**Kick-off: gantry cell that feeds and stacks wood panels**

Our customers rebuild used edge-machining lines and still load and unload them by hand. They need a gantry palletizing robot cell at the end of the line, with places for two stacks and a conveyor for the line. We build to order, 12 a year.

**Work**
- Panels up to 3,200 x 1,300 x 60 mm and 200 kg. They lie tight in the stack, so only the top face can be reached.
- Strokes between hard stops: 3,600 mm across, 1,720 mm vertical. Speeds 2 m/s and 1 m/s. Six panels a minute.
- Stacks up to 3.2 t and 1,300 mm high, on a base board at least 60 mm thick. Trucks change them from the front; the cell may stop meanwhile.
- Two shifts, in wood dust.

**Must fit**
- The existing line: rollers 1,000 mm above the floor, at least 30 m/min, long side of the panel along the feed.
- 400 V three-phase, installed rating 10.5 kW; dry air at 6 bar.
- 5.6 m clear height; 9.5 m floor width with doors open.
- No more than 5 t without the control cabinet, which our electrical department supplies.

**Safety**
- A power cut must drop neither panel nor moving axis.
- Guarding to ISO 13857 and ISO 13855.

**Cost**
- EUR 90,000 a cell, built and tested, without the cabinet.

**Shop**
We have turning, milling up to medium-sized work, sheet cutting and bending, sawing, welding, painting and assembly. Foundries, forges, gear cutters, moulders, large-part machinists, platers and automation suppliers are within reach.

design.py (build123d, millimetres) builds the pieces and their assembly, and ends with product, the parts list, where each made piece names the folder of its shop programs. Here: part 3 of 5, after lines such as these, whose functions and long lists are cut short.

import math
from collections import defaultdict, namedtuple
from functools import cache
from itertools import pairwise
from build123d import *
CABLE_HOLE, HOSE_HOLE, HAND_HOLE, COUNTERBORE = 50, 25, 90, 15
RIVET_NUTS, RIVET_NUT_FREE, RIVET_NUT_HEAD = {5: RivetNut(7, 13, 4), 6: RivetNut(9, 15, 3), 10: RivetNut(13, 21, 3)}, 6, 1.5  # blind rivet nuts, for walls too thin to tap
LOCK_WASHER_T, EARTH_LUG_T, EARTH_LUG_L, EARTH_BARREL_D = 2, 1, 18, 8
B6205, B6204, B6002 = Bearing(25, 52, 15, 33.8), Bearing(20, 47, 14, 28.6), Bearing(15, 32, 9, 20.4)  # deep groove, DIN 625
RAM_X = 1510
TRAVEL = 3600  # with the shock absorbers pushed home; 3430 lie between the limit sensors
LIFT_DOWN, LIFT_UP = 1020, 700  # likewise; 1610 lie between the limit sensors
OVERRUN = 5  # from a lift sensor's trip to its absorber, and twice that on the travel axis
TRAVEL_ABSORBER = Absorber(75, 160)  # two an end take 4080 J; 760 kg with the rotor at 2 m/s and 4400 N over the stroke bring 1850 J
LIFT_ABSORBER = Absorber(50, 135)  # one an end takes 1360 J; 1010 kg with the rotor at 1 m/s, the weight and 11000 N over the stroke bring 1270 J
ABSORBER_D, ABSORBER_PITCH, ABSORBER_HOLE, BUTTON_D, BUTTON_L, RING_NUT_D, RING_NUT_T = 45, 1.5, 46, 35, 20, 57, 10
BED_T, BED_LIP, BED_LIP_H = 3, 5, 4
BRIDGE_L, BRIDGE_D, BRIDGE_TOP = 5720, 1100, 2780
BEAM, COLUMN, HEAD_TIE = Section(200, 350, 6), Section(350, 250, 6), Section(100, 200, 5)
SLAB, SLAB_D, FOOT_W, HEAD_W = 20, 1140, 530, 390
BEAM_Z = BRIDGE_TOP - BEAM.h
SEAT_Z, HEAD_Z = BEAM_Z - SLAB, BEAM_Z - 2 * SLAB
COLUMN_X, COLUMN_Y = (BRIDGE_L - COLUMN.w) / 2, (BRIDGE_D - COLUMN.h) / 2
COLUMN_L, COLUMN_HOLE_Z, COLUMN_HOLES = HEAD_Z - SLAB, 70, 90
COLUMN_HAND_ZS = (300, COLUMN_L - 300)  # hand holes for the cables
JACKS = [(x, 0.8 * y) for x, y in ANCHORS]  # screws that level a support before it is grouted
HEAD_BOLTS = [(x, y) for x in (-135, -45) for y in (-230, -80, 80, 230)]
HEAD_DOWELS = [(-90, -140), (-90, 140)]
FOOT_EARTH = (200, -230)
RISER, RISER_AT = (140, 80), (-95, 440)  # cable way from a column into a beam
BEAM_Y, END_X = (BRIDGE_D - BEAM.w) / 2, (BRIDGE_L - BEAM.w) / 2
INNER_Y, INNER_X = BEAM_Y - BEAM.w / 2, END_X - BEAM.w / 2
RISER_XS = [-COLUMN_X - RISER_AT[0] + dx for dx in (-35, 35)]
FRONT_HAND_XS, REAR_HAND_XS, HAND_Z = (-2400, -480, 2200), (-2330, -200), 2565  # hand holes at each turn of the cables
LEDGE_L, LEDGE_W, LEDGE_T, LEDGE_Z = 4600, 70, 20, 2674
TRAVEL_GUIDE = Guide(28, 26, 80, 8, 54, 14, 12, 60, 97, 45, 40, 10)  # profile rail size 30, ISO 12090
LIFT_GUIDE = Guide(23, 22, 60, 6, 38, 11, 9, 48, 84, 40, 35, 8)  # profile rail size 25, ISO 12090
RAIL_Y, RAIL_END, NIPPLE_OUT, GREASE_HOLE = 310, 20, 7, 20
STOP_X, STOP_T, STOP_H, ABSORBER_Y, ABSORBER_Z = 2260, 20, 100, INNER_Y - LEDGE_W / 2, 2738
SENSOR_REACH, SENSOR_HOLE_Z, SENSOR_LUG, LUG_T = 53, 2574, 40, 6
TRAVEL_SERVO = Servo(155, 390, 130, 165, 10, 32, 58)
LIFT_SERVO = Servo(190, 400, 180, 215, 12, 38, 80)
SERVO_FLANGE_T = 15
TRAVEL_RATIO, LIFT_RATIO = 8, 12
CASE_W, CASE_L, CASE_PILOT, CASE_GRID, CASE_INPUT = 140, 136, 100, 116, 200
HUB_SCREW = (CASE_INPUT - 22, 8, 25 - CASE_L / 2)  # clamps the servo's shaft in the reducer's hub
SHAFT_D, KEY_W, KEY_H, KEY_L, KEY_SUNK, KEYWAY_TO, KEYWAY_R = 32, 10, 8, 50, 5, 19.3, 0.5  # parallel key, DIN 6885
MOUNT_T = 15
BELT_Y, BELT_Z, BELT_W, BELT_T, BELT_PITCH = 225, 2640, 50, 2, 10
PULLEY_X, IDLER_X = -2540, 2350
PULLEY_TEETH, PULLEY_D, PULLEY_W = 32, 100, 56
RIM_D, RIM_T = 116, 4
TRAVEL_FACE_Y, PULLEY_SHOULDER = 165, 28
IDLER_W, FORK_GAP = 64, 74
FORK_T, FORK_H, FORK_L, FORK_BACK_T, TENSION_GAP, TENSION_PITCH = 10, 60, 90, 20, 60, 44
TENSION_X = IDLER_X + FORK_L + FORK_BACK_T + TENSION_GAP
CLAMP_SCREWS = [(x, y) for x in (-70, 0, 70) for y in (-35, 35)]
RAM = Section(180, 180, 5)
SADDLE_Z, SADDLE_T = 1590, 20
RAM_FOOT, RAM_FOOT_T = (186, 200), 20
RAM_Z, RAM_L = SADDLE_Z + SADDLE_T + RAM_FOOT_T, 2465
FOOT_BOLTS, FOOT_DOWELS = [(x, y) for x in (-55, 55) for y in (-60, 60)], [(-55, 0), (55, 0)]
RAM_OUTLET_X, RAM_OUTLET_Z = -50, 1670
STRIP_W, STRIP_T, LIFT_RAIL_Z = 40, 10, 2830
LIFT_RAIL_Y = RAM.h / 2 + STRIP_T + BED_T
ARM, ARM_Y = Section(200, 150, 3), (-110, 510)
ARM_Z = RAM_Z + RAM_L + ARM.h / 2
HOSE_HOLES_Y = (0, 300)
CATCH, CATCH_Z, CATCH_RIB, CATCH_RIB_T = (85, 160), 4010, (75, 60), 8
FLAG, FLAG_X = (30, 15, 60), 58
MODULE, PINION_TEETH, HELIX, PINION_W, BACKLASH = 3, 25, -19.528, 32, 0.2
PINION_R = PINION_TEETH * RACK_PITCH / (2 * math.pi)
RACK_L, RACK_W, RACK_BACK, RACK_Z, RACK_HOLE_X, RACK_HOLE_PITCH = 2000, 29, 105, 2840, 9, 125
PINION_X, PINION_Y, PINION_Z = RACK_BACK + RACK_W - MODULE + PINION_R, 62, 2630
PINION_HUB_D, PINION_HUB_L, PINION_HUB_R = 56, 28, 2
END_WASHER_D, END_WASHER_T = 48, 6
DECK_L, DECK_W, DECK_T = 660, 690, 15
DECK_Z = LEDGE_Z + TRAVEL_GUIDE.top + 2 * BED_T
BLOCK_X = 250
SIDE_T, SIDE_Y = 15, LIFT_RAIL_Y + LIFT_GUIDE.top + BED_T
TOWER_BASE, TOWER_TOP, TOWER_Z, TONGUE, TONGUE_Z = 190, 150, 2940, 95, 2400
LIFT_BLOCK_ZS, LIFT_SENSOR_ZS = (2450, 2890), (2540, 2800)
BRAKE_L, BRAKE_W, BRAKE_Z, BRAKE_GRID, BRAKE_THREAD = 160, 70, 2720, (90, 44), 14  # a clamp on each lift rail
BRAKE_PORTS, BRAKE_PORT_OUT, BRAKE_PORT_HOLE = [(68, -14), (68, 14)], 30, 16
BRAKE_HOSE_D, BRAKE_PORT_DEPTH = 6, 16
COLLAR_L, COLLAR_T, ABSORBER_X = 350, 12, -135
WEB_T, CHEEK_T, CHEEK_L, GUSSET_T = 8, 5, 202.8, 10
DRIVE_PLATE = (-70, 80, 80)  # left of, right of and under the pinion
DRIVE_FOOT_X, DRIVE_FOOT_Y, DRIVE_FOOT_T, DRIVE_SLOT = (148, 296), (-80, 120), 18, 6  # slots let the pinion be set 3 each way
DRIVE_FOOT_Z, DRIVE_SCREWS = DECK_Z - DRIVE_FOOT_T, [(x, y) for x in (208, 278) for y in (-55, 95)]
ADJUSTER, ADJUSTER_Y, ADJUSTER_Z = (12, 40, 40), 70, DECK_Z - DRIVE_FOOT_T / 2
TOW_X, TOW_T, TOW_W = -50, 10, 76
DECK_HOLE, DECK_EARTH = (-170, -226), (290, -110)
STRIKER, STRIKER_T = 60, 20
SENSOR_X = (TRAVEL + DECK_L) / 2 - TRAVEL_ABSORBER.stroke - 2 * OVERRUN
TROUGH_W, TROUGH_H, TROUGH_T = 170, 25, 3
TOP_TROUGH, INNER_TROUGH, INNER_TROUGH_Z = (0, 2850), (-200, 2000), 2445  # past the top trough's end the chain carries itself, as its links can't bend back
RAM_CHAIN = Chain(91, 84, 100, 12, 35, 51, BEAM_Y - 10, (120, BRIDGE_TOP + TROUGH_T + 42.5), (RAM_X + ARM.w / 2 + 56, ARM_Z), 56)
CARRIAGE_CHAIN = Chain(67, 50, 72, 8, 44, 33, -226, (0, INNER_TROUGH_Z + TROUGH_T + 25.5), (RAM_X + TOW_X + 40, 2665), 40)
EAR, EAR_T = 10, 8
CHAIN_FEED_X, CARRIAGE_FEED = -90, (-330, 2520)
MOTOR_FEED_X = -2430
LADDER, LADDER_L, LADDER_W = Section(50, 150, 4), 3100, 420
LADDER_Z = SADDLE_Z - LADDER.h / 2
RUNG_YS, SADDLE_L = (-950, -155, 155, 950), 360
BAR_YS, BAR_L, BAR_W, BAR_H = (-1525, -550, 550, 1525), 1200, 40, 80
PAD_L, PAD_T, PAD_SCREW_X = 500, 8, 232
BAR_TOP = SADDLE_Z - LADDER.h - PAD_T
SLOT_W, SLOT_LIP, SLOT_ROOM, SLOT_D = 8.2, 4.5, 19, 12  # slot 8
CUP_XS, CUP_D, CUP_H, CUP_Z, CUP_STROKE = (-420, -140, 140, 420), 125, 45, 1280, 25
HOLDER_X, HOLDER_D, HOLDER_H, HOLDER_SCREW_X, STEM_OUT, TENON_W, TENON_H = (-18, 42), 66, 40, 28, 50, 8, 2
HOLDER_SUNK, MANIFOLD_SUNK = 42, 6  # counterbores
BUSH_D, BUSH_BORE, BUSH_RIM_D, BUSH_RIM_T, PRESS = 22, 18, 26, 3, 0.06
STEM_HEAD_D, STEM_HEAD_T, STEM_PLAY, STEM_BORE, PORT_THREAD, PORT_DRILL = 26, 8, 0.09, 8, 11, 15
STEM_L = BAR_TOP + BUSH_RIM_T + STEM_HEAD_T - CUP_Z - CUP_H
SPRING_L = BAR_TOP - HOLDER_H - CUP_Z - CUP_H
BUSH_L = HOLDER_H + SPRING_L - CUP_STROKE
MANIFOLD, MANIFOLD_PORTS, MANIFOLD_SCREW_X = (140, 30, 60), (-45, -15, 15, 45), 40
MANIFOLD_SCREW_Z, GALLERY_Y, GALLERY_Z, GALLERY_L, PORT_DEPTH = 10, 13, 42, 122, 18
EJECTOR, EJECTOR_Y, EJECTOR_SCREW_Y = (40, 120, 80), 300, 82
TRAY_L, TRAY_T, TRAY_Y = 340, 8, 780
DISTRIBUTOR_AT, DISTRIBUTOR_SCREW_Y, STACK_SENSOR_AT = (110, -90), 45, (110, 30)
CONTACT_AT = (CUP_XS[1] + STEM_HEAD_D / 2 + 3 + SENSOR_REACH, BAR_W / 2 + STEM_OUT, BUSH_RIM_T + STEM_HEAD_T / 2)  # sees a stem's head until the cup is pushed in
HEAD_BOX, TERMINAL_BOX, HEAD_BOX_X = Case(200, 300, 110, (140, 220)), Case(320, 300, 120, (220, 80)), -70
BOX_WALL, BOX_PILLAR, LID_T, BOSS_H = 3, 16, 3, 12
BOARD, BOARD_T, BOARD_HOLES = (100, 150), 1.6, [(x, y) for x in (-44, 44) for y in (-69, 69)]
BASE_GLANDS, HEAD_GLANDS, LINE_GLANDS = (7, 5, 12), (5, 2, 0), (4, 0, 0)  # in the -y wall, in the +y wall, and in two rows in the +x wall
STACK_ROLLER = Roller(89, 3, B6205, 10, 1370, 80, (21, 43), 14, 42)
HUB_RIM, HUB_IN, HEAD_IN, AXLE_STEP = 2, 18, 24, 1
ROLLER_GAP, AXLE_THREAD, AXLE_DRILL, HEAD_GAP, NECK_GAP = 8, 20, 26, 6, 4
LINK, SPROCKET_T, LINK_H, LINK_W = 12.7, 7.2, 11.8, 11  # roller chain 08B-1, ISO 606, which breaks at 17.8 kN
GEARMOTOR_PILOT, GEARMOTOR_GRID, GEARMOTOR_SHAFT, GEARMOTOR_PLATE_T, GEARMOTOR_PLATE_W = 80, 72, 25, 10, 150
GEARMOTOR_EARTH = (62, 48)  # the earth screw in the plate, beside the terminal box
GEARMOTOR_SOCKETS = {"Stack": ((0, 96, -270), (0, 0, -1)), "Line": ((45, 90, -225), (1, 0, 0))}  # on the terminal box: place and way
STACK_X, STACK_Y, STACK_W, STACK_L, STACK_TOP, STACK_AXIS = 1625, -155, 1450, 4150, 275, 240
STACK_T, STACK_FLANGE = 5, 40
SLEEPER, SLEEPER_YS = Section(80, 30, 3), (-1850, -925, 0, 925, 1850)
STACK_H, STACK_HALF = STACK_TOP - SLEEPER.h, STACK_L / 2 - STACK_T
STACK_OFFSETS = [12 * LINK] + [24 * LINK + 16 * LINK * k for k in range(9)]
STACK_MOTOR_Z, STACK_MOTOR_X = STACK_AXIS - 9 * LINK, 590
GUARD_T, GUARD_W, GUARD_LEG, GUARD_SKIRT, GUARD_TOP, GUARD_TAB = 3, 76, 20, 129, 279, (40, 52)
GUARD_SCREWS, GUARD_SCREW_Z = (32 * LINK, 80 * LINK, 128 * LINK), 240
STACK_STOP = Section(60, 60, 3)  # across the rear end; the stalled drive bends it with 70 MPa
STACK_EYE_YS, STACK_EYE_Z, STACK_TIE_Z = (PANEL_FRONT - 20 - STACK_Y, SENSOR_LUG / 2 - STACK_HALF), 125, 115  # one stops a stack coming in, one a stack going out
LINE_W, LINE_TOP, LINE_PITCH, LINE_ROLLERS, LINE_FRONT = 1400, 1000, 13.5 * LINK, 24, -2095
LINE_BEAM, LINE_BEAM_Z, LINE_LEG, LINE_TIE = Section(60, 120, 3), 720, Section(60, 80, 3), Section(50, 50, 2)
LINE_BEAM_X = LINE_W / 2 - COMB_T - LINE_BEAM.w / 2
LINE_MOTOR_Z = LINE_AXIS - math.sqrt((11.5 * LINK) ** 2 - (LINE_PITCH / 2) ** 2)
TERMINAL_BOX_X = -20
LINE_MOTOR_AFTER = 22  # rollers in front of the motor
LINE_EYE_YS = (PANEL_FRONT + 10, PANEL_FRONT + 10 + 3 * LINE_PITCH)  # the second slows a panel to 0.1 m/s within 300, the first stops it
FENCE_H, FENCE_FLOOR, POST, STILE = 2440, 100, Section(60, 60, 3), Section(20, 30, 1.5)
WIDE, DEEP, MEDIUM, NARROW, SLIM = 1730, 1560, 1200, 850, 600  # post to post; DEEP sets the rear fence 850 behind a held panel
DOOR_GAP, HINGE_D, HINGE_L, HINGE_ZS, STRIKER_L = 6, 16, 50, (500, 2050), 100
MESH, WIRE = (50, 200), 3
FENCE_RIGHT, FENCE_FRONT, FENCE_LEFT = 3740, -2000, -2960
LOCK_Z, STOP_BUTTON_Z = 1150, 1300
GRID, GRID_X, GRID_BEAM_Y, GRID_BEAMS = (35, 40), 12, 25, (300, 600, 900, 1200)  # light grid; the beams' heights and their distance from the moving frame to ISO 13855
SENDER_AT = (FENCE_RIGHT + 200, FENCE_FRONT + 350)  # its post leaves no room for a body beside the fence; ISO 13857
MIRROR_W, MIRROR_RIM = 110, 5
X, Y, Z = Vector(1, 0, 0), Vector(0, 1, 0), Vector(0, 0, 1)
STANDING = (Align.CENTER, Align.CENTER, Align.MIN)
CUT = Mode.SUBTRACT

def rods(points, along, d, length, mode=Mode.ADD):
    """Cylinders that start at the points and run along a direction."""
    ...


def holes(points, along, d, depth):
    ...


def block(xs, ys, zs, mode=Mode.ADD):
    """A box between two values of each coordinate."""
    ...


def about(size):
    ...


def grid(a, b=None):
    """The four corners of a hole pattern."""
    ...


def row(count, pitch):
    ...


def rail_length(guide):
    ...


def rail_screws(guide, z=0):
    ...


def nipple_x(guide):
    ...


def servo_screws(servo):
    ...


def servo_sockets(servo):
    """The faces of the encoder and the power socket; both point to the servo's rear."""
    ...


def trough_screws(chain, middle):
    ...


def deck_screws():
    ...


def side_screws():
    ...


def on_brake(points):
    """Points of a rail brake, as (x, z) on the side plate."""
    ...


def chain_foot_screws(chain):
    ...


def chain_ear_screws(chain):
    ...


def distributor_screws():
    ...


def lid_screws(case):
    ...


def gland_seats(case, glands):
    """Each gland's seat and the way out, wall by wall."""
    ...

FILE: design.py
@cache
def make_mesh(panel):
    """Welded mesh, cut to lap half of the frame's width; its wires are drawn square"""
    w, h = panel.pitch - POST.w - STILE.w, panel.top - panel.bottom - STILE.w + panel.lap
    across, up = round(w / panel.mesh[0]), round(h / panel.mesh[1])
    step_x, step_z = (w - WIRE) / across, (h - WIRE) / up
    gaps = [Wire.make_rect(step_x - WIRE, step_z - WIRE, Plane((x, 0, z), X, -Y)) for x in row(across, step_x) for z in row(up, step_z)]
    with BuildPart() as mesh:
        extrude(Face(Wire.make_rect(w, h, Plane.XZ), gaps), WIRE, dir=-Y, clean=False)
    return mesh.part


@cache
def make_hinge_half(socket):
    """Weld-on hinge: the pin's half lies under z = 0 with its lug toward -x, the socket's half over it."""
    side = 1 if socket else -1
    with BuildPart() as half:
        rods([(0, 0, 0)], Z * side, HINGE_D, HINGE_L)
        block((0, 12 if socket else -20), (0, HINGE_D / 2), (0, side * HINGE_L))
        rods([(0, 0, 0)], Z, 10.1 if socket else 10, HINGE_L + 0.5, CUT if socket else Mode.ADD)
        if not socket:
            holes([(0, 0, HINGE_L + 0.5)], -Z, 6, 14)
    return half.part


@cache
def make_hinge_washer():
    """Screwed onto a hinge's pin, so that the door comes off only with a tool"""
    with BuildPart() as washer:
        Cylinder(9, 1.6, align=STANDING)
        Hole(3.2)
    return washer.part


@cache
def make_door_striker():
    """The interlock's magnet holds it, and senses it."""
    with BuildPart() as striker:
        Box(STILE.w - 4 * STILE.wall, POST.h - STILE.h, STRIKER_L)
    return striker.part


@cache
def make_door_handle():
    with BuildPart() as handle:
        with BuildLine() as bow:
            FilletPolyline((0, 0, -70), (0, -50, -70), (0, -50, 70), (0, 0, 70), radius=20)
        with BuildSketch(Plane(bow.line @ 0, z_dir=bow.line % 0)):
            Circle(4)
        sweep()
    return handle.part


# ---------------------------------------------------------------- Where the copies stand, what joins them, and the order of work

places, bodies = defaultdict(list), defaultdict(list, frame=[])
joins, joints, couples, followers, drives, stops, loops, springs, mounted, order, cables = ([] for _ in range(11))
ON_RAM = Pos(RAM_X, 0, 0)
STACK_SEAT, LINE_SEAT, PINION_SEAT, PULLEY_SEAT = (25, 46), (10, 42), (PINION_Y - PINION_W // 2 - PINION_HUB_L, PINION_HUB_L + PINION_W), (PULLEY_SHOULDER, PULLEY_W + 2 * RIM_T)


def facing(point, z, x=None):
    """The place of a piece whose own z points along z."""
    return Location(Plane(Vector(point), x_dir=x, z_dir=z))


def point(place, x=0, y=0, z=0):
    return (place * Pos(x, y, z)).position


def way(place, direction):
    return point(place, *direction) - place.position


def listed(vector):
    return [round(v, 4) for v in vector]


def put(steps, name, where, comes, travel, body="frame", join=None):
    """Places one copy or several, and adds the step in which they come in. join: (kind, copies that each is joined to)."""
    copies = []
    for place in where if isinstance(where, list) else [where]:
        places[name].append(place)
        copies.append(f"{name}-{len(places[name])}")
    bodies[body] += copies
    if join:
        joins.extend([copy, other, join[0]] for copy in copies for other in join[1:])
    if steps is not None:
        step(steps, copies, comes, travel)
    return copies if isinstance(where, list) else copies[0]


def step(steps, copies, comes, travel):
    """comes: a direction, a list of moves from the place outward, "wound", or None for the first copy."""
    how = {} if comes is None else {"in_place": comes} if isinstance(comes, str) else {"path": [listed(move) for move in comes]} if isinstance(comes, list) else {"from": listed(comes), "travel": travel}
    steps.append({"put": copies, **how})


def unit(steps, comes, travel, *parts):
    """The parts of a bought unit, each (name, place, body), in one step."""
    copies = [put(None, name, place, None, 0, body) for name, place, body in parts]
    step(steps, copies, comes, travel)
    return copies


def group(steps, inner, comes, travel):
    """What was built aside comes in as one."""
    name = f"{inner[-1]['put'][0].lstrip('@').lower()} group" if "put" in inner[-1] else "group"
    steps.append({"group": name, "steps": inner})
    step(steps, ["@" + name], comes, travel)


def screws(steps, d, length, place, points, head, body="frame", kind="Screw", then=()):
    """Screws that bear at points in a place's coordinates, their heads toward head. then: the rest of their way out."""
    out = way(place, head)
    return put(steps, f"{kind} M{d}x{length}", [place * facing(p, head) for p in points], [out * (length + 2), *then] if then else out, length + 2, body)


def locked_screws(steps, d, length, place, points, head, body, kind="Screw"):
    """Screws that turn or carry the hanging load, on wedge-locking washers."""
    put(steps, f"Lock washer M{d}", [place * facing(p, head) for p in points], way(place, head), 10, body)
    screws(steps, d, length, place, [Vector(p) + head * LOCK_WASHER_T for p in points], head, body, kind)


def rivet_nuts(steps, d, place, points, out, host, body="frame"):
    put(steps, f"Rivet nut M{d}", [place * facing(p, out) for p in points], way(place, out), RIVET_NUTS[d].length + 2, body, ("stake", host))


def earth(steps, place, body="frame"):
    """A frame's own earth screw, on a spot kept free of paint."""
    put(steps, "Earth lug", place, way(place, Z), 10, body)
    screws(steps, 6, 10, place, [Z * EARTH_LUG_T], Z, body)


def hinge(name, on, at, axis):
    joints.append({"name": name, "type": "hinge", "on": on, "moves": name, "at": listed(at), "axis": listed(axis)})


def bearing(steps, size, place, wheel, body):
    """A ball bearing, pressed into the wheel that turns; it slides onto the fixed axle (h6, drawn at its nominal size)."""
    name = {B6205: "Bearing 6205", B6204: "Bearing 6204", B6002: "Bearing 6002"}[size]
    _, outer = unit(steps, way(place, Z), 30, (f"{name} inner ring", place, "frame"), (f"{name} outer ring", place, body))
    joins.append([outer, wheel, "press"])


def bushings(steps, hole, points, out, host, body="frame"):
    put(steps, f"Bushing {hole}", [facing(p, out) for p in points], out, 15, body, ("press", host))


def blanking_plugs(steps, points, out, host):
    put(steps, "Blanking plug", [facing(p, out) for p in points], out, 15, join=("snap", host))


def cast_seat(steps, name, place, host, body="frame"):
    """A seat that is cast on bare, roughened steel."""
    put(steps, name, place, "poured", 0, body, ("glue", host))


def absorber(steps, axis, size, place, plate, on, striker, end, clear):
    """A shock absorber between two ring nuts. plate: the depths of its plate's faces behind its own; end: where the axis pushes it home."""
    name, out, parts = f"{axis.capitalize()} absorber", way(place, Z), []
    body = f"{axis} absorber {len(places[name]) + 1}"
    case, rod = unit(parts, None, 0, (name, place, on), (f"{name} rod", place, body))
    put(parts, "Ring nut", place * Pos(0, 0, -plate[0]), out, plate[0] + size.stroke + BUTTON_L + 5, on)
    group(steps, parts, [out * (size.length - plate[0] + 5), clear], 0)
    put(steps, "Ring nut", place * Pos(0, 0, -plate[1] - RING_NUT_T), [out * (plate[1] - size.length - 5), clear], 0, on)
    joints.append({"name": body, "type": "slide", "on": on, "moves": body, "at": listed(point(place, z=-30)), "axis": listed(-out), "range": [0, size.stroke]})
    followers.append({"joint": body, "between": [rod, striker], "toward": -1})
    stops.extend([{"joint": body, "at": at, "between": [rod, case]} for at in (0, size.stroke)] + [{"joint": axis, "at": end, "between": [striker, rod]}])


def enclosure(steps, name, lid, case, place, glands, body="frame", fixing=10, inside=None):
    """An enclosure with its screws, glands and lid."""
    up = way(place, Z)
    put(steps, name, place, up, 150, body)
    screws(steps, 6, fixing, place, [(x, y, BOX_WALL) for x, y in grid(*case.grid)], Z, body)
    for wall in (-Y, Y, X):
        if seats := [place * facing(p, out, Z.cross(out)) for p, out in gland_seats(case, glands) if out == wall]:
            put(steps, "Gland", seats, way(place, wall), 12, body)
    if inside:
        put(steps, inside, place * Pos(0, 0, BOSS_H), up, case.h, body)
        screws(steps, 3, 8, place, [(x, y, BOSS_H + BOARD_T) for x, y in BOARD_HOLES], Z, body)
    put(steps, lid, place * Pos(0, 0, case.h), up, 30, body)
    screws(steps, 5, 12, place, [(x, y, case.h + LID_T) for x, y in lid_screws(case)], Z, body)


ENDS = [Rot(0, 0, turn) * Pos(COLUMN_X, 0, 0) for turn in (180, 0)]
SIDES = [Rot(0, 0, 180), Rot(0, 0, 0)]  # front, rear
CONNECTOR_BOX = Pos(-COLUMN_X, 0, SLAB)
TRAVEL_DRIVE = facing((PULLEY_X, TRAVEL_FACE_Y, BELT_Z), Y, Z)
LIFT_DRIVE = facing((RAM_X + PINION_X, 0, PINION_Z), Y, X)
TRAVEL_MOTOR = facing(point(TRAVEL_DRIVE, CASE_INPUT, 0, -CASE_L / 2), -Z, -Y)
LIFT_MOTOR = facing(point(LIFT_DRIVE, CASE_INPUT, 0, -CASE_L / 2), -X, Z)
TRAVEL_SENSORS = [facing((x, LEDGE_W - INNER_Y + SENSOR_LUG / 2, LEDGE_Z - LUG_T), -Z) for x in (-SENSOR_X, SENSOR_X)]
TRAY = ON_RAM * Pos(0, TRAY_Y, SADDLE_Z + TRAY_T)
ON_TRAY = TRAY * Pos(HEAD_BOX_X, 0, 0)
EJECTORS = [ON_RAM * Pos(x, y, SADDLE_Z) * Rot(0, 0, 0 if y > 0 else 180) for y in (-EJECTOR_Y, EJECTOR_Y) for x in about(LADDER_W - LADDER.w)]
BARS = [ON_RAM * Pos(0, y, BAR_TOP) * Rot(0, 0, 180 if y > 0 else 0) for y in BAR_YS]
MANIFOLD_AT = Pos(0, BAR_W / 2, BAR_W / 2 - BAR_H - MANIFOLD_SCREW_Z)
STACKS = [Pos(x, STACK_Y, 0) for x in (-STACK_X, STACK_X)]
STACK_MOTOR = facing((STACK_MOTOR_X, 0, STACK_MOTOR_Z), X, Y)
LINE_BOX = facing((TERMINAL_BOX_X, LINE_FRONT, LINE_BEAM_Z), -Y, X)
LINE_MOTOR = facing((LINE_BEAM_X - LINE_BEAM.w / 2 - GEARMOTOR_PLATE_T, LINE_FRONT + LINE_MOTOR_AFTER * LINE_PITCH, LINE_MOTOR_Z), X, -Y)
LINE_EYES = [facing((0, y, LINE_BEAM_Z + 40), -Z) for y in LINE_EYE_YS]
STACK_EYES = [facing((0, y, STACK_EYE_Z), -Z) for y in STACK_EYE_YS]
CONTACT_SENSOR = BARS[2] * facing(CONTACT_AT, X)
MAIN_EARTH = ENDS[0] * facing((*FOOT_EARTH, SLAB), Z, -X)

CARRIAGE_EARTH = ON_RAM * Pos(*DECK_EARTH, DECK_Z + DECK_T)
PLATE_EARTH = facing(GEARMOTOR_EARTH, -Z, Y)
GATE_POSTS = [Pos(x, FENCE_FRONT, 0) for x in (FENCE_LEFT, FENCE_RIGHT - NARROW)]
DOOR_POST, HATCH_POST = Pos(FENCE_RIGHT, FENCE_FRONT + WIDE + MEDIUM, 0), Pos(FENCE_RIGHT - MEDIUM - WIDE, FENCE_FRONT + WIDE + MEDIUM + DEEP, 0)
SENDER_POST, RECEIVER_POST = Pos(*SENDER_AT, 0) * Rot(0, 0, -90), GATE_POSTS[0] * Pos(0, -WIDE, 0) * Rot(0, 0, 180)
BEAM_CORNER = Pos(point(SENDER_POST, y=POST.h / 2 + GRID_BEAM_Y).X, point(RECEIVER_POST, y=POST.h / 2 + GRID_BEAM_Y).Y, 0)
MIRROR_POST = BEAM_CORNER * Rot(0, 0, 45) * Pos(-GRID_X - MIRROR_W / 2, -POST.h / 2 - GRID_BEAM_Y, 0)
DOOR_LOCK = DOOR_POST * facing((-POST.w / 2, 0, LOCK_Z), -X, -Y)
STOP_BUTTONS = [post * facing(out * POST.w / 2 + Z * STOP_BUTTON_Z, out, Z.cross(out)) for post, out in ((GATE_POSTS[1], -X), (DOOR_POST, X), (HATCH_POST, Y))]


def lay_supports():
    for end in ENDS:
        weldment = []
        foot = put(weldment, "Foot plate", end, None, 0)
        columns = put(weldment, "Column", [end * side * Pos(0, COLUMN_Y, SLAB) for side in SIDES], Z, 100, join=("weld", foot))
        put(weldment, "Head tie", end * Pos(COLUMN.w / 2 - 2 * COLUMN.wall - HEAD_TIE.w / 2, 0, HEAD_Z - HEAD_TIE.h / 2), Z, 250, join=("weld", *columns))
        put(weldment, "Head plate", end * Pos(0, 0, HEAD_Z), Z, 100, join=("weld", *columns))
        for side, column in zip(SIDES, columns):
            inward, wall = way(end * side, -Y), COLUMN_Y - COLUMN.h / 2
            bushings(weldment, CABLE_HOLE, [point(end * side, x, wall, SLAB + COLUMN_HOLE_Z) for x in about(COLUMN_HOLES)], inward, column)
            blanking_plugs(weldment, [point(end * side, 0, wall, SLAB + z) for z in COLUMN_HAND_ZS], inward, column)
        screws(weldment, 20, 50, end, [(x, y, 50) for x, y in JACKS], Z, kind="Bolt")
        group(order, weldment, Z, 100)
        mounted.append(foot)


def lay_bridge():
    """The welded bridge on its supports, with rails and blocks."""
    weldment, middle = [], BEAM_Z + BEAM.h / 2
    rear = put(weldment, "Rear beam", Pos(0, BEAM_Y, middle), None, 0)
    front = put(weldment, "Front beam", SIDES[0] * Pos(0, BEAM_Y, middle), -Y, 100)
    seats = []
    for end in ENDS:
        cross = put(weldment, "End beam", end * Pos(END_X - COLUMN_X, 0, middle), way(end, X), 250, join=("weld", front, rear))
        seats.append(put(weldment, "Seat plate", end * Pos(0, 0, SEAT_Z), -Z, 100, join=("weld", front, rear, cross)))
    ledges = [put(weldment, "Ledge", side * Pos(0, INNER_Y - LEDGE_W / 2, LEDGE_Z), Z, 150, join=("weld", beam)) for side, beam in zip(SIDES, (front, rear))]
    stop_blocks = [side * Pos(0, ABSORBER_Y, LEDGE_Z) * turn * Pos(STOP_X, 0, 0) for side in SIDES for turn in SIDES]
    for k, (ledge, beam) in enumerate(zip(ledges, (front, rear))):
        put(weldment, "Stop block", stop_blocks[2 * k:2 * k + 2], Z, 150, join=("weld", ledge, beam))
    put(weldment, "Sensor lug", [Pos(place.position) for place in TRAVEL_SENSORS], Z, 150, join=("weld", ledges[0]))
    trough = put(weldment, "Inner trough", Pos(0, TROUGH_W / 2 - INNER_Y, INNER_TROUGH_Z), -Z, 100, join=("weld", front))
    put(weldment, "Top trough", Pos(0, BEAM_Y, BRIDGE_TOP), Z, 100, join=("weld", rear))
    put(weldment, "Drive bracket", Pos(TRAVEL_DRIVE.position), Z, 400, join=("weld", seats[0], "End beam-1"))
    put(weldment, "Tension plate", Pos(TENSION_X, BELT_Y, BELT_Z), Z, 400, join=("weld", seats[1], rear))
    bushings(weldment, CABLE_HOLE, [(x, RAM_CHAIN.y, BRIDGE_TOP) for x in (MOTOR_FEED_X, CHAIN_FEED_X)], Z, rear)
    bushings(weldment, CABLE_HOLE, [(CARRIAGE_FEED[0], -INNER_Y, CARRIAGE_FEED[1])], Y, front)
    bushings(weldment, HOSE_HOLE, [(x, -INNER_Y, SENSOR_HOLE_Z) for x in (-SENSOR_X, SENSOR_X)], Y, front)
    for side, beam, hand_holes in ((-1, front, FRONT_HAND_XS), (1, rear, REAR_HAND_XS)):
        bushings(weldment, CABLE_HOLE, [(x, side * RISER_AT[1], BEAM_Z) for x in RISER_XS], -Z, beam)
        blanking_plugs(weldment, [(x, side * INNER_Y, HAND_Z) for x in hand_holes], -Y * side, beam)
    rivet_nuts(weldment, 6, Pos(0, TROUGH_W / 2 - INNER_Y, INNER_TROUGH_Z + TROUGH_T), trough_screws(CARRIAGE_CHAIN, TROUGH_W / 2 - INNER_Y), Z, trough)
    group(order, weldment, Z, 100)
    for k, end in enumerate(ENDS, 1):
        screws(order, 16, 40, end, [(x, y, HEAD_Z) for x, y in HEAD_BOLTS], -Z, then=[-Z * 300, way(end, -X) * 500])
        put(order, "Dowel", [end * Pos(x, y, HEAD_Z) for x, y in HEAD_DOWELS], [-Z * 300, way(end, -X) * 500], 0, join=("press", f"Head plate-{k}"))
    for side, ledge in zip(SIDES, ledges):
        rail = side * Pos(0, RAIL_Y, LEDGE_Z + BED_T)
        cast_seat(order, "Travel rail seat", rail, ledge)
        put(order, "Travel rail", rail, Z, 150)
        screws(order, 8, 30, rail, rail_screws(TRAVEL_GUIDE, TRAVEL_GUIDE.h - TRAVEL_GUIDE.sunk), Z)
        for x, turn in zip((-BLOCK_X, BLOCK_X), SIDES[::-1]):
            off_rail = rail_length(TRAVEL_GUIDE) / 2 + nipple_x(TRAVEL_GUIDE) - RAM_X - x
            put(order, "Travel block", Pos(rail.position + X * (RAM_X + x)) * turn, [X * off_rail, Z * 150], 0, "carriage")
    reach = STOP_X - (TRAVEL + DECK_L) / 2 - STRIKER_T - BUTTON_L
    for k, stop in enumerate(stop_blocks):
        place, end = stop * facing((-reach, 0, ABSORBER_Z - LEDGE_Z), -X), math.copysign(TRAVEL / 2, stop.position.X) - RAM_X
        absorber(order, "travel", TRAVEL_ABSORBER, place, (reach, reach + STOP_T), "frame", f"Striker-{k + 1}", end, Z * 150)
    put(order, "Limit sensor", TRAVEL_SENSORS, -Z, 50)
    enclosure(order, "Connector box", "Connector lid", TERMINAL_BOX, CONNECTOR_BOX, BASE_GLANDS, fixing=16)
    earth(order, MAIN_EARTH)


def servo_plugs(motor, servo):
    return [motor * facing(socket, -Z) for socket in servo_sockets(servo)]


def gearmotor_plug(motor, kind):
    return motor * facing(*GEARMOTOR_SOCKETS[kind])


def servo_drive(steps, axis, on, wheel, drive, motor, servo, ratio, turn, hub, comes):
    """A reducer, its key and its servo. wheel: the body of the output; turn: the output's place."""
    title, rotor, reducer = axis.capitalize(), f"{axis} rotor", []
    _, output, entry = unit(reducer, None, 0, (f"{title} reducer", drive, on), (f"{title} output shaft", turn, wheel), (f"{title} input shaft", drive, rotor))
    hinge(wheel, on, point(drive, 0, 0, hub[0] + hub[1] / 2), Y)
    hinge(rotor, on, motor.position, way(motor, Z))
    couples.append({"follows": rotor, "drive": wheel, "ratio": ratio, "between": [entry, output], "unit": True})
    if axis == "lift":
        put(reducer, "Key", turn * Pos(SHAFT_D / 2 - KEY_SUNK, 0, hub[0] + hub[1] / 2), way(turn, X), 20, wheel)
        group(steps, reducer, comes, 100)
    else:
        step(steps, reducer[0]["put"], comes, 100)
    screws(steps, 10, 30, drive, [(x, y, -MOUNT_T) for x, y in grid(CASE_GRID)], -Z, on, then=[-Y * 200, Z * 400] if axis == "travel" else ())
    case, shaft = unit(steps, way(motor, -Z), 100, (f"{title} servo", motor, on), (f"{title} rotor", motor, rotor))
    joins.append([shaft, entry, "clamp"])
    screws(steps, servo.screw, 35, motor, [(x, y, -SERVO_FLANGE_T) for x, y in servo_screws(servo)], -Z, on)
    screws(steps, 6, 20, drive, [HUB_SCREW], Y, rotor, then=[way(drive, Y) * 150])
    put(steps, "Motor plug", servo_plugs(motor, servo), way(motor, -Z), 20, on)
    return [case, shaft]


def lay_travel_drive():
    motor = servo_drive(order, "travel", "frame", "pulley", TRAVEL_DRIVE, TRAVEL_MOTOR, TRAVEL_SERVO, TRAVEL_RATIO, TRAVEL_DRIVE, PULLEY_SEAT, -Y)
    shoulder, length = PULLEY_SEAT
    put(order, "Key", TRAVEL_DRIVE * Pos(SHAFT_D / 2 - KEY_SUNK, 0, shoulder + length / 2), Z, 30, "pulley")
    pulley = put(order, "Pulley", TRAVEL_DRIVE * Pos(0, 0, shoulder), [Y * 70, Z * 250], 0, "pulley")
    put(order, "End washer", TRAVEL_DRIVE * Pos(0, 0, shoulder + length), Y, 20, "pulley")
    locked_screws(order, 12, 30, TRAVEL_DRIVE, [(0, 0, shoulder + length + END_WASHER_T)], Z, "pulley")

    centre, fork, wheel = Pos(IDLER_X, BELT_Y, BELT_Z), [], []
    back = put(fork, "Fork back", centre * Pos(FORK_L, 0, 0), None, 0)
    put(fork, "Fork cheek", [centre * Pos(0, y, 0) for y in about(FORK_GAP + FORK_T)], -X, 50, join=("weld", back))
    idler = put(wheel, "Idler", centre * facing((0, 0, 0), Y), None, 0, "idler")
    put(wheel, "Idler axle", centre * facing((0, 0, 0), Y), Y, 80)
    for side in (-Y, Y):
        bearing(wheel, B6204, centre * facing(side * (IDLER_W / 2 - B6204.w), side), idler, "idler")
        put(wheel, "Idler spacer", centre * facing(side * IDLER_W / 2, side), side, 20)
    group(fork, wheel, Z, 120)
    for side in (-Y, Y):
        screws(fork, 10, 25, centre, [side * (FORK_GAP / 2 + FORK_T)], side)
    group(order, fork, Z, 250)
    put(order, "Nut M12", [facing((TENSION_X, BELT_Y + y, BELT_Z), -X, Z) for y in about(TENSION_PITCH)], Z, 100)
    screws(order, 12, 100, Pos(TENSION_X + MOUNT_T, BELT_Y, BELT_Z), [(0, y, 0) for y in about(TENSION_PITCH)], X, kind="Bolt")
    belt = put(order, "Belt", Pos(PULLEY_X, BELT_Y, BELT_Z), "wound", 0)
    hinge("idler", "frame", centre.position, Y)
    # The clamp is no wheel: it rides on the belt's upper run, 320 to a turn of the pulley
    couples.append({"follows": "pulley", "drive": "travel", "ratio": 360 / (PULLEY_TEETH * BELT_PITCH), "between": [pulley, "Belt clamp-1"], "belt": belt})
    couples.append({"follows": "idler", "drive": "pulley", "between": [idler, pulley], "belt": belt})
    # 10 N m rated and 30 peak, 8:1 at 94 %, on a pitch radius of 51. Loaded and at 2.5 m/s2 it needs 1850 N; each run of the belt is set to 3 kN.
    # With the power off, the 15 N m brake pulls with 2500 N and stops it from full speed in 0.6 m, with 3.3 m/s2, which the cups bear.
    drives.append({"joint": "travel", "by": motor, "rated": 1470, "peak": 4400, "speed": 2000, "brake": True})


def lay_carriage():
    """Carriage and ram are put together on the bench, and lowered between the beams onto the blocks."""
    steps, top, on = [], DECK_Z + DECK_T, "carriage"
    deck = put(steps, "Deck", ON_RAM * Pos(0, 0, DECK_Z), None, 0, on)
    sides = put(steps, "Side plate", [ON_RAM * Pos(0, y, top) for y in about(2 * SIDE_Y + SIDE_T)], Z, 360, on, ("weld", deck))
    web = put(steps, "Web", ON_RAM * Pos(0.2 - TONGUE, 0, (DECK_Z + TONGUE_Z) / 2), -X, 50, on, ("weld", deck, *sides))
    lean = math.degrees(math.atan2(TOWER_BASE - TOWER_TOP, TOWER_Z - top))
    leaning = [ON_RAM * turn * Pos((TOWER_BASE + TOWER_TOP) / 2 - 6, 0, (top + TOWER_Z) / 2) * Rot(0, -lean, 0) for turn in SIDES]
    cheeks = put(steps, "Tower cheek", leaning, Z, 250, on, ("weld", deck, *sides))
    put(steps, "Tow plate", ON_RAM * Pos(TOW_X, CARRIAGE_CHAIN.y, CARRIAGE_CHAIN.end[1]), -Z, 50, on, ("weld", deck))
    put(steps, "Collar", ON_RAM * Pos(0, 0, TOWER_Z), Z, 50, on, ("weld", *sides, *cheeks))
    put(steps, "Lower collar", ON_RAM * Pos(0, 0, TONGUE_Z - COLLAR_T), -Z, 50, on, ("weld", *sides, web))
    put(steps, "Striker", [ON_RAM * side * Pos(0, ABSORBER_Y, ABSORBER_Z) * turn * Pos(DECK_L / 2, 0, 0) for side in SIDES for turn in SIDES], Z, 80, on, ("weld", deck))
    lug = ON_RAM * Pos(DECK_L / 2, ADJUSTER_Y, ADJUSTER_Z)
    put(steps, "Adjuster lug", lug, X, 50, on, ("weld", deck))
    cast_seat(steps, "Travel block seat", [ON_RAM * Pos(x, y, DECK_Z - BED_T) for x, y in grid(2 * BLOCK_X, 2 * RAIL_Y)], deck, on)
    bushings(steps, CABLE_HOLE, [point(ON_RAM, *DECK_HOLE, top)], Z, deck, on)
    earth(steps, CARRIAGE_EARTH, on)
    for side, plate in zip(SIDES, sides):
        brake, inward = ON_RAM * side * facing((0, LIFT_RAIL_Y, BRAKE_Z), Y, Z), way(side, -Y) * 60
        blocks = [ON_RAM * side * facing((0, LIFT_RAIL_Y, z), Y, Z * up) for z, up in zip(LIFT_BLOCK_ZS, (1, -1))]
        cast_seat(steps, "Brake seat", brake * Pos(0, 0, LIFT_GUIDE.top), plate, on)
        cast_seat(steps, "Lift block seat", [place * Pos(0, 0, LIFT_GUIDE.top) for place in blocks], plate, on)
        put(steps, "Rail brake", brake, [inward, Z * 400], 0, on)
        screws(steps, 8, 30, ON_RAM * side, [(x, SIDE_Y + SIDE_T, z) for x, z in on_brake(grid(*BRAKE_GRID))], Y, on)
        for place in blocks:
            put(steps, "Lift block", place, [inward, way(place, -X) * 200], 0, on)
        screws(steps, 6, 25, ON_RAM * side, [(x, SIDE_Y + SIDE_T, z) for x, z in side_screws()], Y, on)
    spare = places["Rail brake"][1] * Pos(*BRAKE_PORTS[0], LIFT_GUIDE.top + BRAKE_PORT_OUT)
    put(steps, "Port plug", spare, way(spare, Z), BRAKE_PORT_DEPTH + 4, on, ("press", "Rail brake-2"))
    face = SADDLE_Z + SADDLE_T + LIFT_UP + BUTTON_L
    absorber(steps, "lift", LIFT_ABSORBER, ON_RAM * facing((ABSORBER_X, 0, face), -Z), (TONGUE_Z - COLLAR_T - face, TONGUE_Z - face), on, "Saddle-1", LIFT_UP, -X * 250)
    group(steps, ram_steps(), Z, 1400)
    pinion, motor = lay_lift_drive(steps, lug)
    greaser = leaning[1] * facing((CHEEK_T / 2, PINION_Y, 0), X)
    put(steps, "Rack greaser", greaser, way(greaser, Z), 40, on)
    group(order, steps, Z, 1300)
    screws(order, 8, 25, ON_RAM, [(x, y, top) for x, y in deck_screws()], Z, on)
    clamp = ON_RAM * Pos(0, BELT_Y, BELT_Z + PULLEY_D / 2)
    put(order, "Belt anchor", clamp, [-X * 500, Z * 150], 0, on)
    put(order, "Belt clamp", clamp, [-Z * 20, -X * 500, -Y * 100], 0, on)
    screws(order, 8, 65, ON_RAM, [(x, BELT_Y + y, top) for x, y in CLAMP_SCREWS], Z, on, then=[Z * 300, Y * 600])
    for z, clear in zip(LIFT_SENSOR_ZS, (-Z, Z)):
        put(order, "Limit sensor", ON_RAM * facing((FLAG_X, SIDE_Y + SIDE_T, z), Y), [Y * 70, clear * 300], 0, on)

    joints.insert(0, {"name": "travel", "type": "slide", "on": "frame", "moves": on, "at": [RAM_X, 0, LEDGE_Z + BED_T + TRAVEL_GUIDE.h], "axis": [1, 0, 0], "range": [-TRAVEL / 2 - RAM_X, TRAVEL / 2 - RAM_X]})
    joints.insert(1, {"name": "lift", "type": "slide", "on": on, "moves": "ram", "at": [RAM_X, 0, sum(LIFT_BLOCK_ZS) / 2], "axis": [0, 0, 1], "range": [-LIFT_DOWN, LIFT_UP]})
    couples.append({"follows": "pinion", "drive": "lift", "ratio": math.degrees(1 / PINION_R), "between": [pinion, "Rack-1"]})
    # The load puts 14 N m on the motor's brake, which holds 48. The two rail brakes hold 9000 N without motor, reducer or pinion; they shut whenever the ram stands with its torque off.
    drives.append({"joint": "lift", "by": motor, "rated": 4400, "peak": 11000, "speed": 1000, "brake": True})


def lay_lift_drive(outer, lug):
    """Built on its bracket, which is pushed into mesh by the screw in the lug and then bolted up. Gives the pinion and the motor."""
    steps, on = [], "carriage"
    foot = put(steps, "Drive foot", ON_RAM * Pos(0, 0, DRIVE_FOOT_Z), None, 0, on)
    plate = put(steps, "Drive plate", Pos(LIFT_DRIVE.position), -Z, 50, on, ("weld", foot))
    put(steps, "Gusset", ON_RAM * Pos(PINION_X + DRIVE_PLATE[1], 0, DRIVE_FOOT_Z), -Z, 200, on, ("weld", foot, plate))
    twist = math.degrees(PINION_W * math.tan(math.radians(HELIX)) / PINION_R)
    turn = LIFT_DRIVE * Rot(0, 0, 180 - twist / 2)
    motor = servo_drive(steps, "lift", on, "pinion", LIFT_DRIVE, LIFT_MOTOR, LIFT_SERVO, LIFT_RATIO, turn, PINION_SEAT, -Y)
    pinion = put(steps, "Pinion", turn * Pos(0, 0, PINION_Y - PINION_W / 2), Y, 80, "pinion")
    put(steps, "End washer", turn * Pos(0, 0, sum(PINION_SEAT)), Y, 20, "pinion")
    locked_screws(steps, 12, 30, turn, [(0, 0, sum(PINION_SEAT) + END_WASHER_T)], Z, "pinion")
    group(outer, steps, [X * 12, -Z * 100, X * 400], 0)
    locked_screws(outer, 12, 30, ON_RAM, [(x, y, DECK_Z + DECK_T) for x, y in DRIVE_SCREWS], Z, on)
    put(outer, "Nut M10", lug * facing((ADJUSTER[0], 0, 0), X, Y), X, 20, on)
    screws(outer, 10, 60, lug, [(DRIVE_FOOT_X[1] + 60 - DECK_L / 2, 0, 0)], X, on, "Bolt")
    return pinion, motor


def ram_steps():
    steps, on = [], "ram"
    tube = put(steps, "Ram tube", ON_RAM * Pos(0, 0, RAM_Z), None, 0, on)
    weld = ("weld", tube)
    put(steps, "Ram foot", ON_RAM * Pos(0, 0, RAM_Z - RAM_FOOT_T), -Z, 50, on, weld)
    rails, rack = [ON_RAM * side * facing((0, LIFT_RAIL_Y, LIFT_RAIL_Z), Y, Z) for side in SIDES], ON_RAM * Pos(RACK_BACK, PINION_Y, RACK_Z)
    strips = [put(steps, "Rail strip", rail * Pos(0, 0, -BED_T), way(rail, Z), 50, on, weld) for rail in rails]
    rack_strip = put(steps, "Rack strip", ON_RAM * Pos(RAM.w / 2, PINION_Y - RACK_W / 2 - BED_T, RACK_Z), X, 50, on, weld)
    root = ON_RAM * Pos(-RAM.w / 2, 0, CATCH_Z)
    catch = put(steps, "Catch block", root, -X, 50, on, weld)
    put(steps, "Catch rib", [root * Pos(0, y, STOP_T) for y in about(CATCH[1] - 2 * CATCH_RIB_T)], -X, 100, on, (*weld, catch))
    early = LIFT_ABSORBER.stroke + OVERRUN - FLAG[2] / 2
    flags = (LIFT_SENSOR_ZS[0] - LIFT_UP + early, LIFT_SENSOR_ZS[1] + LIFT_DOWN - early)
    put(steps, "Flag", [ON_RAM * Pos(FLAG_X, (RAM.h + FLAG[1]) / 2, z) for z in flags], Y, 50, on, weld)
    arm = put(steps, "Chain arm", ON_RAM * Pos(0, 0, ARM_Z), Z, 50, on, weld)
    put(steps, f"Bushing {CABLE_HOLE}", ON_RAM * Pos(0, 0, ARM_Z - ARM.h / 2 + ARM.wall), [Z * 20, -Y * 200], 0, on, ("press", arm))
    for y, out in zip(ARM_Y, (-Y, Y)):
        put(steps, "Arm cap", ON_RAM * facing((0, y, ARM_Z), out, X), out, 50, on, ("press", arm))
    bushings(steps, HOSE_HOLE, [(RAM_X, y, ARM_Z + ARM.h / 2) for y in HOSE_HOLES_Y], Z, arm, on)
    bushings(steps, CABLE_HOLE, [(RAM_X + RAM_OUTLET_X, RAM.h / 2, RAM_OUTLET_Z)], Y, tube, on)
    rivet_nuts(steps, 6, ON_RAM, [(ARM.w / 2, RAM_CHAIN.y, ARM_Z + z) for z in chain_ear_screws(RAM_CHAIN)], X, arm, on)
    for rail, strip in zip(rails, strips):
        cast_seat(steps, "Lift rail seat", rail, strip, on)
        put(steps, "Lift rail", rail, way(rail, Z), 50, on)
        screws(steps, 6, 25, rail, rail_screws(LIFT_GUIDE, LIFT_GUIDE.h - LIFT_GUIDE.sunk), Z, on)
    cast_seat(steps, "Rack seat", rack, rack_strip, on)
    put(steps, "Rack", rack, X, 50, on)
    screws(steps, 8, 35, rack, [(RACK_HOLE_X, RACK_W / 2 - 9, z) for z in row(RACK_L // RACK_HOLE_PITCH, RACK_HOLE_PITCH)], Y, on)
    face = TOWER_Z + COLLAR_T + LIFT_DOWN + BUTTON_L
    absorber(steps, "lift", LIFT_ABSORBER, ON_RAM * facing((ABSORBER_X, 0, face), -Z), (CATCH_Z - face, CATCH_Z + STOP_T - face), on, "Collar-1", -LIFT_DOWN, -X * 250)
    return steps


def lay_suction_frame():
    steps, on = [], "ram"
    rails = [put(steps, "Ladder rail", ON_RAM * side * Pos((LADDER_W - LADDER.w) / 2, 0, LADDER_Z), X if k else None, 50, on) for k, side in enumerate(SIDES)]
    weld = ("weld", *rails)
    put(steps, "Rung", [ON_RAM * Pos(0, y, LADDER_Z) for y in RUNG_YS], Z, 200, on, weld)
    for side in SIDES:
        put(steps, "Ladder end", ON_RAM * side * Pos(0, (LADDER_L - LADDER.w) / 2, LADDER_Z), way(side, Y), 80, on, weld)
    saddle = put(steps, "Saddle", ON_RAM * Pos(0, 0, SADDLE_Z), Z, 50, on, weld)
    put(steps, "Tray", TRAY * Pos(0, 0, -TRAY_T), Z, 50, on, weld)
    pads = put(steps, "Bar pad", list(BARS), -Z, 50, on, weld)
    put(steps, "Contact lug", BARS[2] * Pos(CONTACT_AT[0], 0, 0), Z, 200, on, ("weld", pads[2]))
    for bar in BARS:
        group(steps, bar_steps(bar), -Z, 150)
        screws(steps, 8, 18, bar, [(x, 0, PAD_T) for x in (-PAD_SCREW_X, PAD_SCREW_X)], Z, on)
    put(steps, "Limit sensor", CONTACT_SENSOR, [way(CONTACT_SENSOR, Z) * 60, Z * 200], 0, on)
    for ejector, rail in zip(EJECTORS, 2 * rails):
        rivet_nuts(steps, 5, ejector, [(0, y, 0) for y in (-EJECTOR_SCREW_Y, EJECTOR_SCREW_Y)], Z, rail, on)
        put(steps, "Ejector", ejector, Z, 50, on)
        screws(steps, 5, 16, ejector, [(0, y, 5) for y in (-EJECTOR_SCREW_Y, EJECTOR_SCREW_Y)], Z, on)
    put(steps, "Air distributor", TRAY * Pos(*DISTRIBUTOR_AT), Z, 50, on)
    screws(steps, 6, 12, TRAY, [(x, y, 5) for x, y in distributor_screws()], Z, on)
    put(steps, "Light sensor", TRAY * Pos(*STACK_SENSOR_AT), Z, 50, on)
    enclosure(steps, "Head box", "Head box lid", HEAD_BOX, ON_TRAY, HEAD_GLANDS, on, inside="Interface board")
    group(order, steps, -Z, 200)
    locked_screws(order, 12, 40, ON_RAM, [(x, y, SADDLE_Z) for x, y in FOOT_BOLTS], -Z, on)
    put(order, "Dowel", [ON_RAM * Pos(x, y, SADDLE_Z) for x, y in FOOT_DOWELS], -Z, 45, on, ("press", saddle))


def bar_steps(bar):
    """A cup bar with its manifold and four sprung cups; they sit on its side toward the ram."""
    steps, on, along, inward = [], "ram", way(bar, X), way(bar, Y)
    put(steps, "Cup bar", bar * Pos(0, 0, -BAR_H / 2), None, 0, on)
    upper, lower, lips = -BAR_W / 2, BAR_W / 2 - BAR_H, BAR_W / 2 - SLOT_LIP
    nuts = [Pos(x, 0, -SLOT_LIP) for x in (-PAD_SCREW_X, PAD_SCREW_X)]
    nuts += [facing((x, lips, lower), Y, X) for x in (-MANIFOLD_SCREW_X, MANIFOLD_SCREW_X)] + [facing((x + HOLDER_SCREW_X, lips, upper), Y, X) for x in CUP_XS]
    for nut in nuts:
        put(steps, "Slot nut", bar * nut, along, BAR_L / 2 - nut.position.X + 20, on)
    for turn in SIDES:
        cap = bar * turn * Pos(BAR_L / 2, 0, -BAR_H / 2)
        put(steps, "Bar cap", cap, way(cap, X), 20, on, ("press", steps[0]["put"][0]))
    manifold = bar * MANIFOLD_AT
    put(steps, "Manifold", manifold, inward, 50, on)
    screws(steps, 8, 35, manifold, [(x, MANIFOLD[1] - MANIFOLD_SUNK, MANIFOLD_SCREW_Z) for x in (-MANIFOLD_SCREW_X, MANIFOLD_SCREW_X)], Y, on)
    put(steps, "Hose fitting", [manifold * facing((x, MANIFOLD[1], GALLERY_Z), Y, Z) for x in MANIFOLD_PORTS], inward, 15, on)
    put(steps, "Elbow", manifold * facing((MANIFOLD[0] / 2, GALLERY_Y, GALLERY_Z), X, Y), along, 15, on)
    for x in CUP_XS:
        place, sprung = bar * Pos(x, BAR_W / 2, upper), []
        foot, cup = place * Pos(0, STEM_OUT, HOLDER_H / 2 + BUSH_RIM_T + STEM_HEAD_T - STEM_L), f"cup {len(places['Cup']) + 1}"
        holder = put(sprung, "Cup holder", place, None, 0, on)
        bush = put(sprung, "Stem bush", foot * facing(Z * (STEM_L - STEM_HEAD_T - BUSH_RIM_T), -Z), Z, BUSH_L + 5, on, ("press", holder))
        stem = put(sprung, "Stem", foot, Z, STEM_L + 10, cup)
        spring = put(sprung, "Stem spring", foot, -Z, SPRING_L + 5, on)
        rubber = put(sprung, "Cup", foot, -Z, 15, cup)
        put(sprung, "Elbow", foot * Pos(0, 0, STEM_L), Z, 15, cup)
        group(steps, sprung, inward, 50)
        screws(steps, 8, 35, place, [(HOLDER_SCREW_X, HOLDER_D - HOLDER_SUNK, 0)], Y, on)
        joints.append({"name": cup, "type": "slide", "on": on, "moves": cup, "at": listed(point(foot, z=SPRING_L + HOLDER_H / 2)), "axis": [0, 0, 1], "range": [0, CUP_STROKE]})
        stops.extend([{"joint": cup, "at": 0, "between": [stem, bush]}, {"joint": cup, "at": CUP_STROKE, "between": [rubber, bush]}])
        springs.append({"copy": spring, "from": [cup, listed(foot.position)], "to": [on, listed(point(foot, z=SPRING_L))]})
    return steps


def chain_bends(chain, travel=0, lift=0):
    """The angle at each pin of an energy chain: it lies in its trough, turns up, runs straight and turns level into its head."""
    goal, full = complex(chain.end[0] + travel - chain.start[0], chain.end[1] + lift - chain.start[1]), chain.bend - 1.5

    def bends(start, slope):
        share = lambda k, a, b: max(0, min(k + 0.5, b) - max(k - 0.5, a)) * full
        last = chain.links + 0.5
        return [share(k, start, start + slope / full) + share(k, last - (180 - slope) / full, last) for k in range(chain.links)]

    def miss(start, slope):
        return sum(chain.pitch * complex(math.cos(a), math.sin(a)) for a in headings(bends(start, slope))) - goal

    start, slope = (goal.real / chain.pitch + chain.links) / 2 - 3, 170
    for _ in range(40):
        off = miss(start, slope)
        a, b = (miss(start + 1e-4, slope) - off) / 1e-4, (off - miss(start, slope - 1e-4)) / 1e-4
        across = (a.conjugate() * b).imag
        start, slope = start - (off.conjugate() * b).imag / across, min(180, slope - max(-10, min(10, (a.conjugate() * off).imag / across)))
    return bends(start, slope)


def headings(bends):
    return [math.radians(sum(bends[:k + 1])) for k in range(len(bends))]


def link_places(chain):
    pin, out = Vector(chain.start[0], chain.y, chain.start[1]), []
    for heading in headings(chain_bends(chain)):
        out.append(Pos(pin) * Rot(0, -math.degrees(heading), 0))
        pin = point(out[-1], chain.pitch)
    return out


def lay_energy_chain(chain, name, body, foot_screw, head_screw):
    title = name.capitalize()
    foot, head = Pos(chain.start[0], chain.y, chain.start[1]), Pos(chain.end[0], chain.y, chain.end[1]) * Rot(0, 180, 0)
    put(order, f"{title} foot", foot, Z, 30)
    screws(order, 6, foot_screw, foot, [(x, y, 5.5 - chain.h / 2) for x, y in chain_foot_screws(chain)], Z)
    clear = [X * 450, Z * 300]
    put(order, f"{title} head", head, clear, 0, body)
    screws(order, 6, head_screw, head, [(chain.tail - EAR_T, 0, z) for z in chain_ear_screws(chain)], -X, body, then=clear)
    on = "frame"
    for k, (place, bend) in enumerate(zip(link_places(chain), chain_bends(chain))):
        link = f"{name} {k + 1}"
        put(order, f"{title} link", place, "opened", 0, link)  # the chain comes joined; it is listed link by link
        joints.append({"name": link, "type": "hinge", "on": on, "moves": link, "at": listed(place.position), "axis": [0, -1, 0], "range": [-bend, chain.bend - bend], "limp": True})
        on = link
    loops.append({"between": [on, body], "at": listed(head.position), "axis": [0, 1, 0]})

def lay_roller(outer, roller, kind, head, centre, name, wall, slotted):
    """Tube, hub, axle, bearing and driven head, dropped between the side frames, which are wall thick; in slots it comes with its screws started. Gives the head."""
    steps, start = [], centre - X * roller.span / 2
    tube = put(steps, f"{kind} tube", facing(start + X * ROLLER_GAP, X, Y), None, 0, name)
    hub = put(steps, f"{kind} hub", facing(start + X * ROLLER_GAP, -X, Y), -X, 30, name, ("weld", tube))
    put(steps, f"{kind} axle", facing(start, X, Y), X, roller.span)
    bearing(steps, roller.bearing, facing(start + X * (ROLLER_GAP - HUB_RIM + roller.bearing.w), -X, Y), hub, name)
    place = facing(start + X * (roller.span - roller.head), X, Y)
    shell, _ = unit(steps, X, 100, (head, place, name), (f"{head} race", place, "frame"))
    joins.append([shell, tube, "crimp"])  # the tube is swaged into a groove of the head, which is not drawn
    ends = []
    for out in (-X, X):
        screws(ends, roller.screw, 20, Pos(centre), [out * (roller.span / 2 + wall)], out)
    group(outer, steps + ends * slotted, Z, 120)
    outer += ends * (not slotted)
    hinge(name, "frame", centre, X)
    return shell


def lay_gearmotor(outer, kind, wheel, name, place, origin, hub, rated, speed):
    """A gearmotor with its keyed sprocket, pushed through its plate; the end bolt only keeps the sprocket on. Gives the sprocket."""
    steps = []
    earth(outer, place * PLATE_EARTH)
    motor = unit(steps, None, 0, (f"{kind} gearmotor", place, "frame"), (f"{kind} motor shaft", place, name))
    copy = put(steps, wheel, place * Pos(0, 0, origin), X, 60, name)
    put(steps, "Wheel washer", place * Pos(0, 0, sum(hub)), X, 20, name)
    locked_screws(steps, 10, 20, place, [(0, 0, sum(hub) + 3)], Z, name, "Bolt")
    group(outer, steps, -X, 100)
    for x in about(GEARMOTOR_GRID):
        screws(outer, 8, 25, place, [(x, y, GEARMOTOR_PLATE_T) for y in about(GEARMOTOR_GRID)], Z, then=[way(place, X) * x, Z * 400])
    plug = gearmotor_plug(place, kind)
    put(outer, "Motor plug", plug, way(plug, Z), 20)
    hinge(name, "frame", place.position, X)
    drives.append({"joint": name, "by": motor, "rated": rated, "peak": 2 * rated, "speed": speed})
    return copy


def lay_loops(steps, wheels, motor, roller, x):
    """A chain from each wheel (body, copy, centre) to the next, in the two rows by turns, driven outward from the motor."""
    rows = ([], [])
    for k, (a, b) in enumerate(pairwise(wheels)):
        span = b[2] - a[2]
        loop = put(None, f"Chain loop {round(2 * span.length / LINK) + roller.teeth}", facing((x + roller.rows[k % 2], a[2].Y, a[2].Z), X, span), None, 0)
        follower, driver = (a, b) if k < motor else (b, a)
        couples.append({"follows": follower[0], "drive": driver[0], "ratio": 1, "between": [follower[1], driver[1]], "belt": loop})
        rows[k % 2].append(loop)
    for loops_of_row in rows:
        step(steps, loops_of_row, "wound", 0)


def lay_stack_conveyor(place, side):
    steps, inner = [], STACK_ROLLER.span / 2
    sleepers = put(steps, "Sleeper", [place * Pos(0, y, SLEEPER.h / 2) for y in SLEEPER_YS], None, 0)
    mounted.extend([sleepers[0], sleepers[-1]])
    rails = {}
    for turn in SIDES:
        for name, hand in (("Stack rail", 1), ("Stack rail mirrored", -1)):
            toward = round(way(turn, Y).Y) * hand
            under = [s for s, y in zip(sleepers, SLEEPER_YS) if y * toward >= 0]
            rails.setdefault(toward, []).append(put(steps, name, place * turn * Pos(inner, 0, SLEEPER.h), Z, 50, join=("weld", *under)))
    ends = {toward: put(steps, "Stack end", place * Pos(0, toward * (STACK_L - STACK_T) / 2, SLEEPER.h + STACK_H / 2), Y * toward, 50, join=("weld", *pair)) for toward, pair in rails.items()}
    across = place * Pos(0, (STACK_L - STACK_STOP.w) / 2, STACK_TOP + STACK_STOP.h / 2)
    stop = put(steps, "Stack stop", across, Z, 50, join=("weld", *rails[1]))
    for out in (-X, X):
        put(steps, "Stack stop cap", across * facing(out * (STACK_W / 2 - 5), out, Y), out, 30, join=("press", stop))
    tie = put(steps, "Stack tie", place * Pos(0, STACK_EYE_YS[0] + (SENSOR_LUG + LINE_TIE.w) / 2, STACK_TIE_Z), Z, 200, join=("weld", *rails[-1]))
    for eye, host in zip(STACK_EYES, (tie, ends[-1])):
        put(steps, "Sensor lug", place * Pos(eye.position), Z, 200, join=("weld", host))
        put(steps, "Light sensor", place * eye, -Z, 200)
    motor = place * STACK_MOTOR
    put(steps, "Stack motor plate", Pos(motor.position), Z, 50, join=("weld", sleepers[2]))
    name, ys = f"{side} stack", sorted(hand * y for hand in (-1, 1) for y in STACK_OFFSETS)
    # 0.75 kW at 1400 rpm, 50:1 at 80 %. A stack of 3.6 t rolls with 50 N m; the inverter allows 90, which is 3.2 kN in the first chain
    sprocket = lay_gearmotor(steps, "Stack", "Motor sprocket", name, motor, inner - STACK_ROLLER.head - STACK_MOTOR_X, STACK_SEAT, 200, 168)
    wheels = []
    for k, y in enumerate(ys):
        body, centre = f"{side} roller {k + 1}", point(place, 0, y, STACK_AXIS)
        wheels.append((body, lay_roller(steps, STACK_ROLLER, "Stack", "Sprocket head", centre, body, STACK_T, False), centre))
    wheels.insert(len(STACK_OFFSETS), (name, sprocket, point(place, 0, 0, STACK_MOTOR_Z)))
    lay_loops(steps, wheels, len(STACK_OFFSETS), STACK_ROLLER, place.position.X + inner - STACK_ROLLER.head)
    for name, hand in (("Chain guard", 1), ("Chain guard mirrored", -1)):
        guard = []
        sheet = put(guard, name, place * Pos(inner, 0, GUARD_TOP), None, 0)
        rivet_nuts(guard, 6, place, [(inner, hand * y, GUARD_SCREW_Z) for y in GUARD_SCREWS], X, sheet)
        group(steps, guard, Z, 150)
        screws(steps, 6, 20, place, [(inner + STACK_T, hand * y, GUARD_SCREW_Z) for y in GUARD_SCREWS], X)
    group(order, steps, -Y, STACK_L)
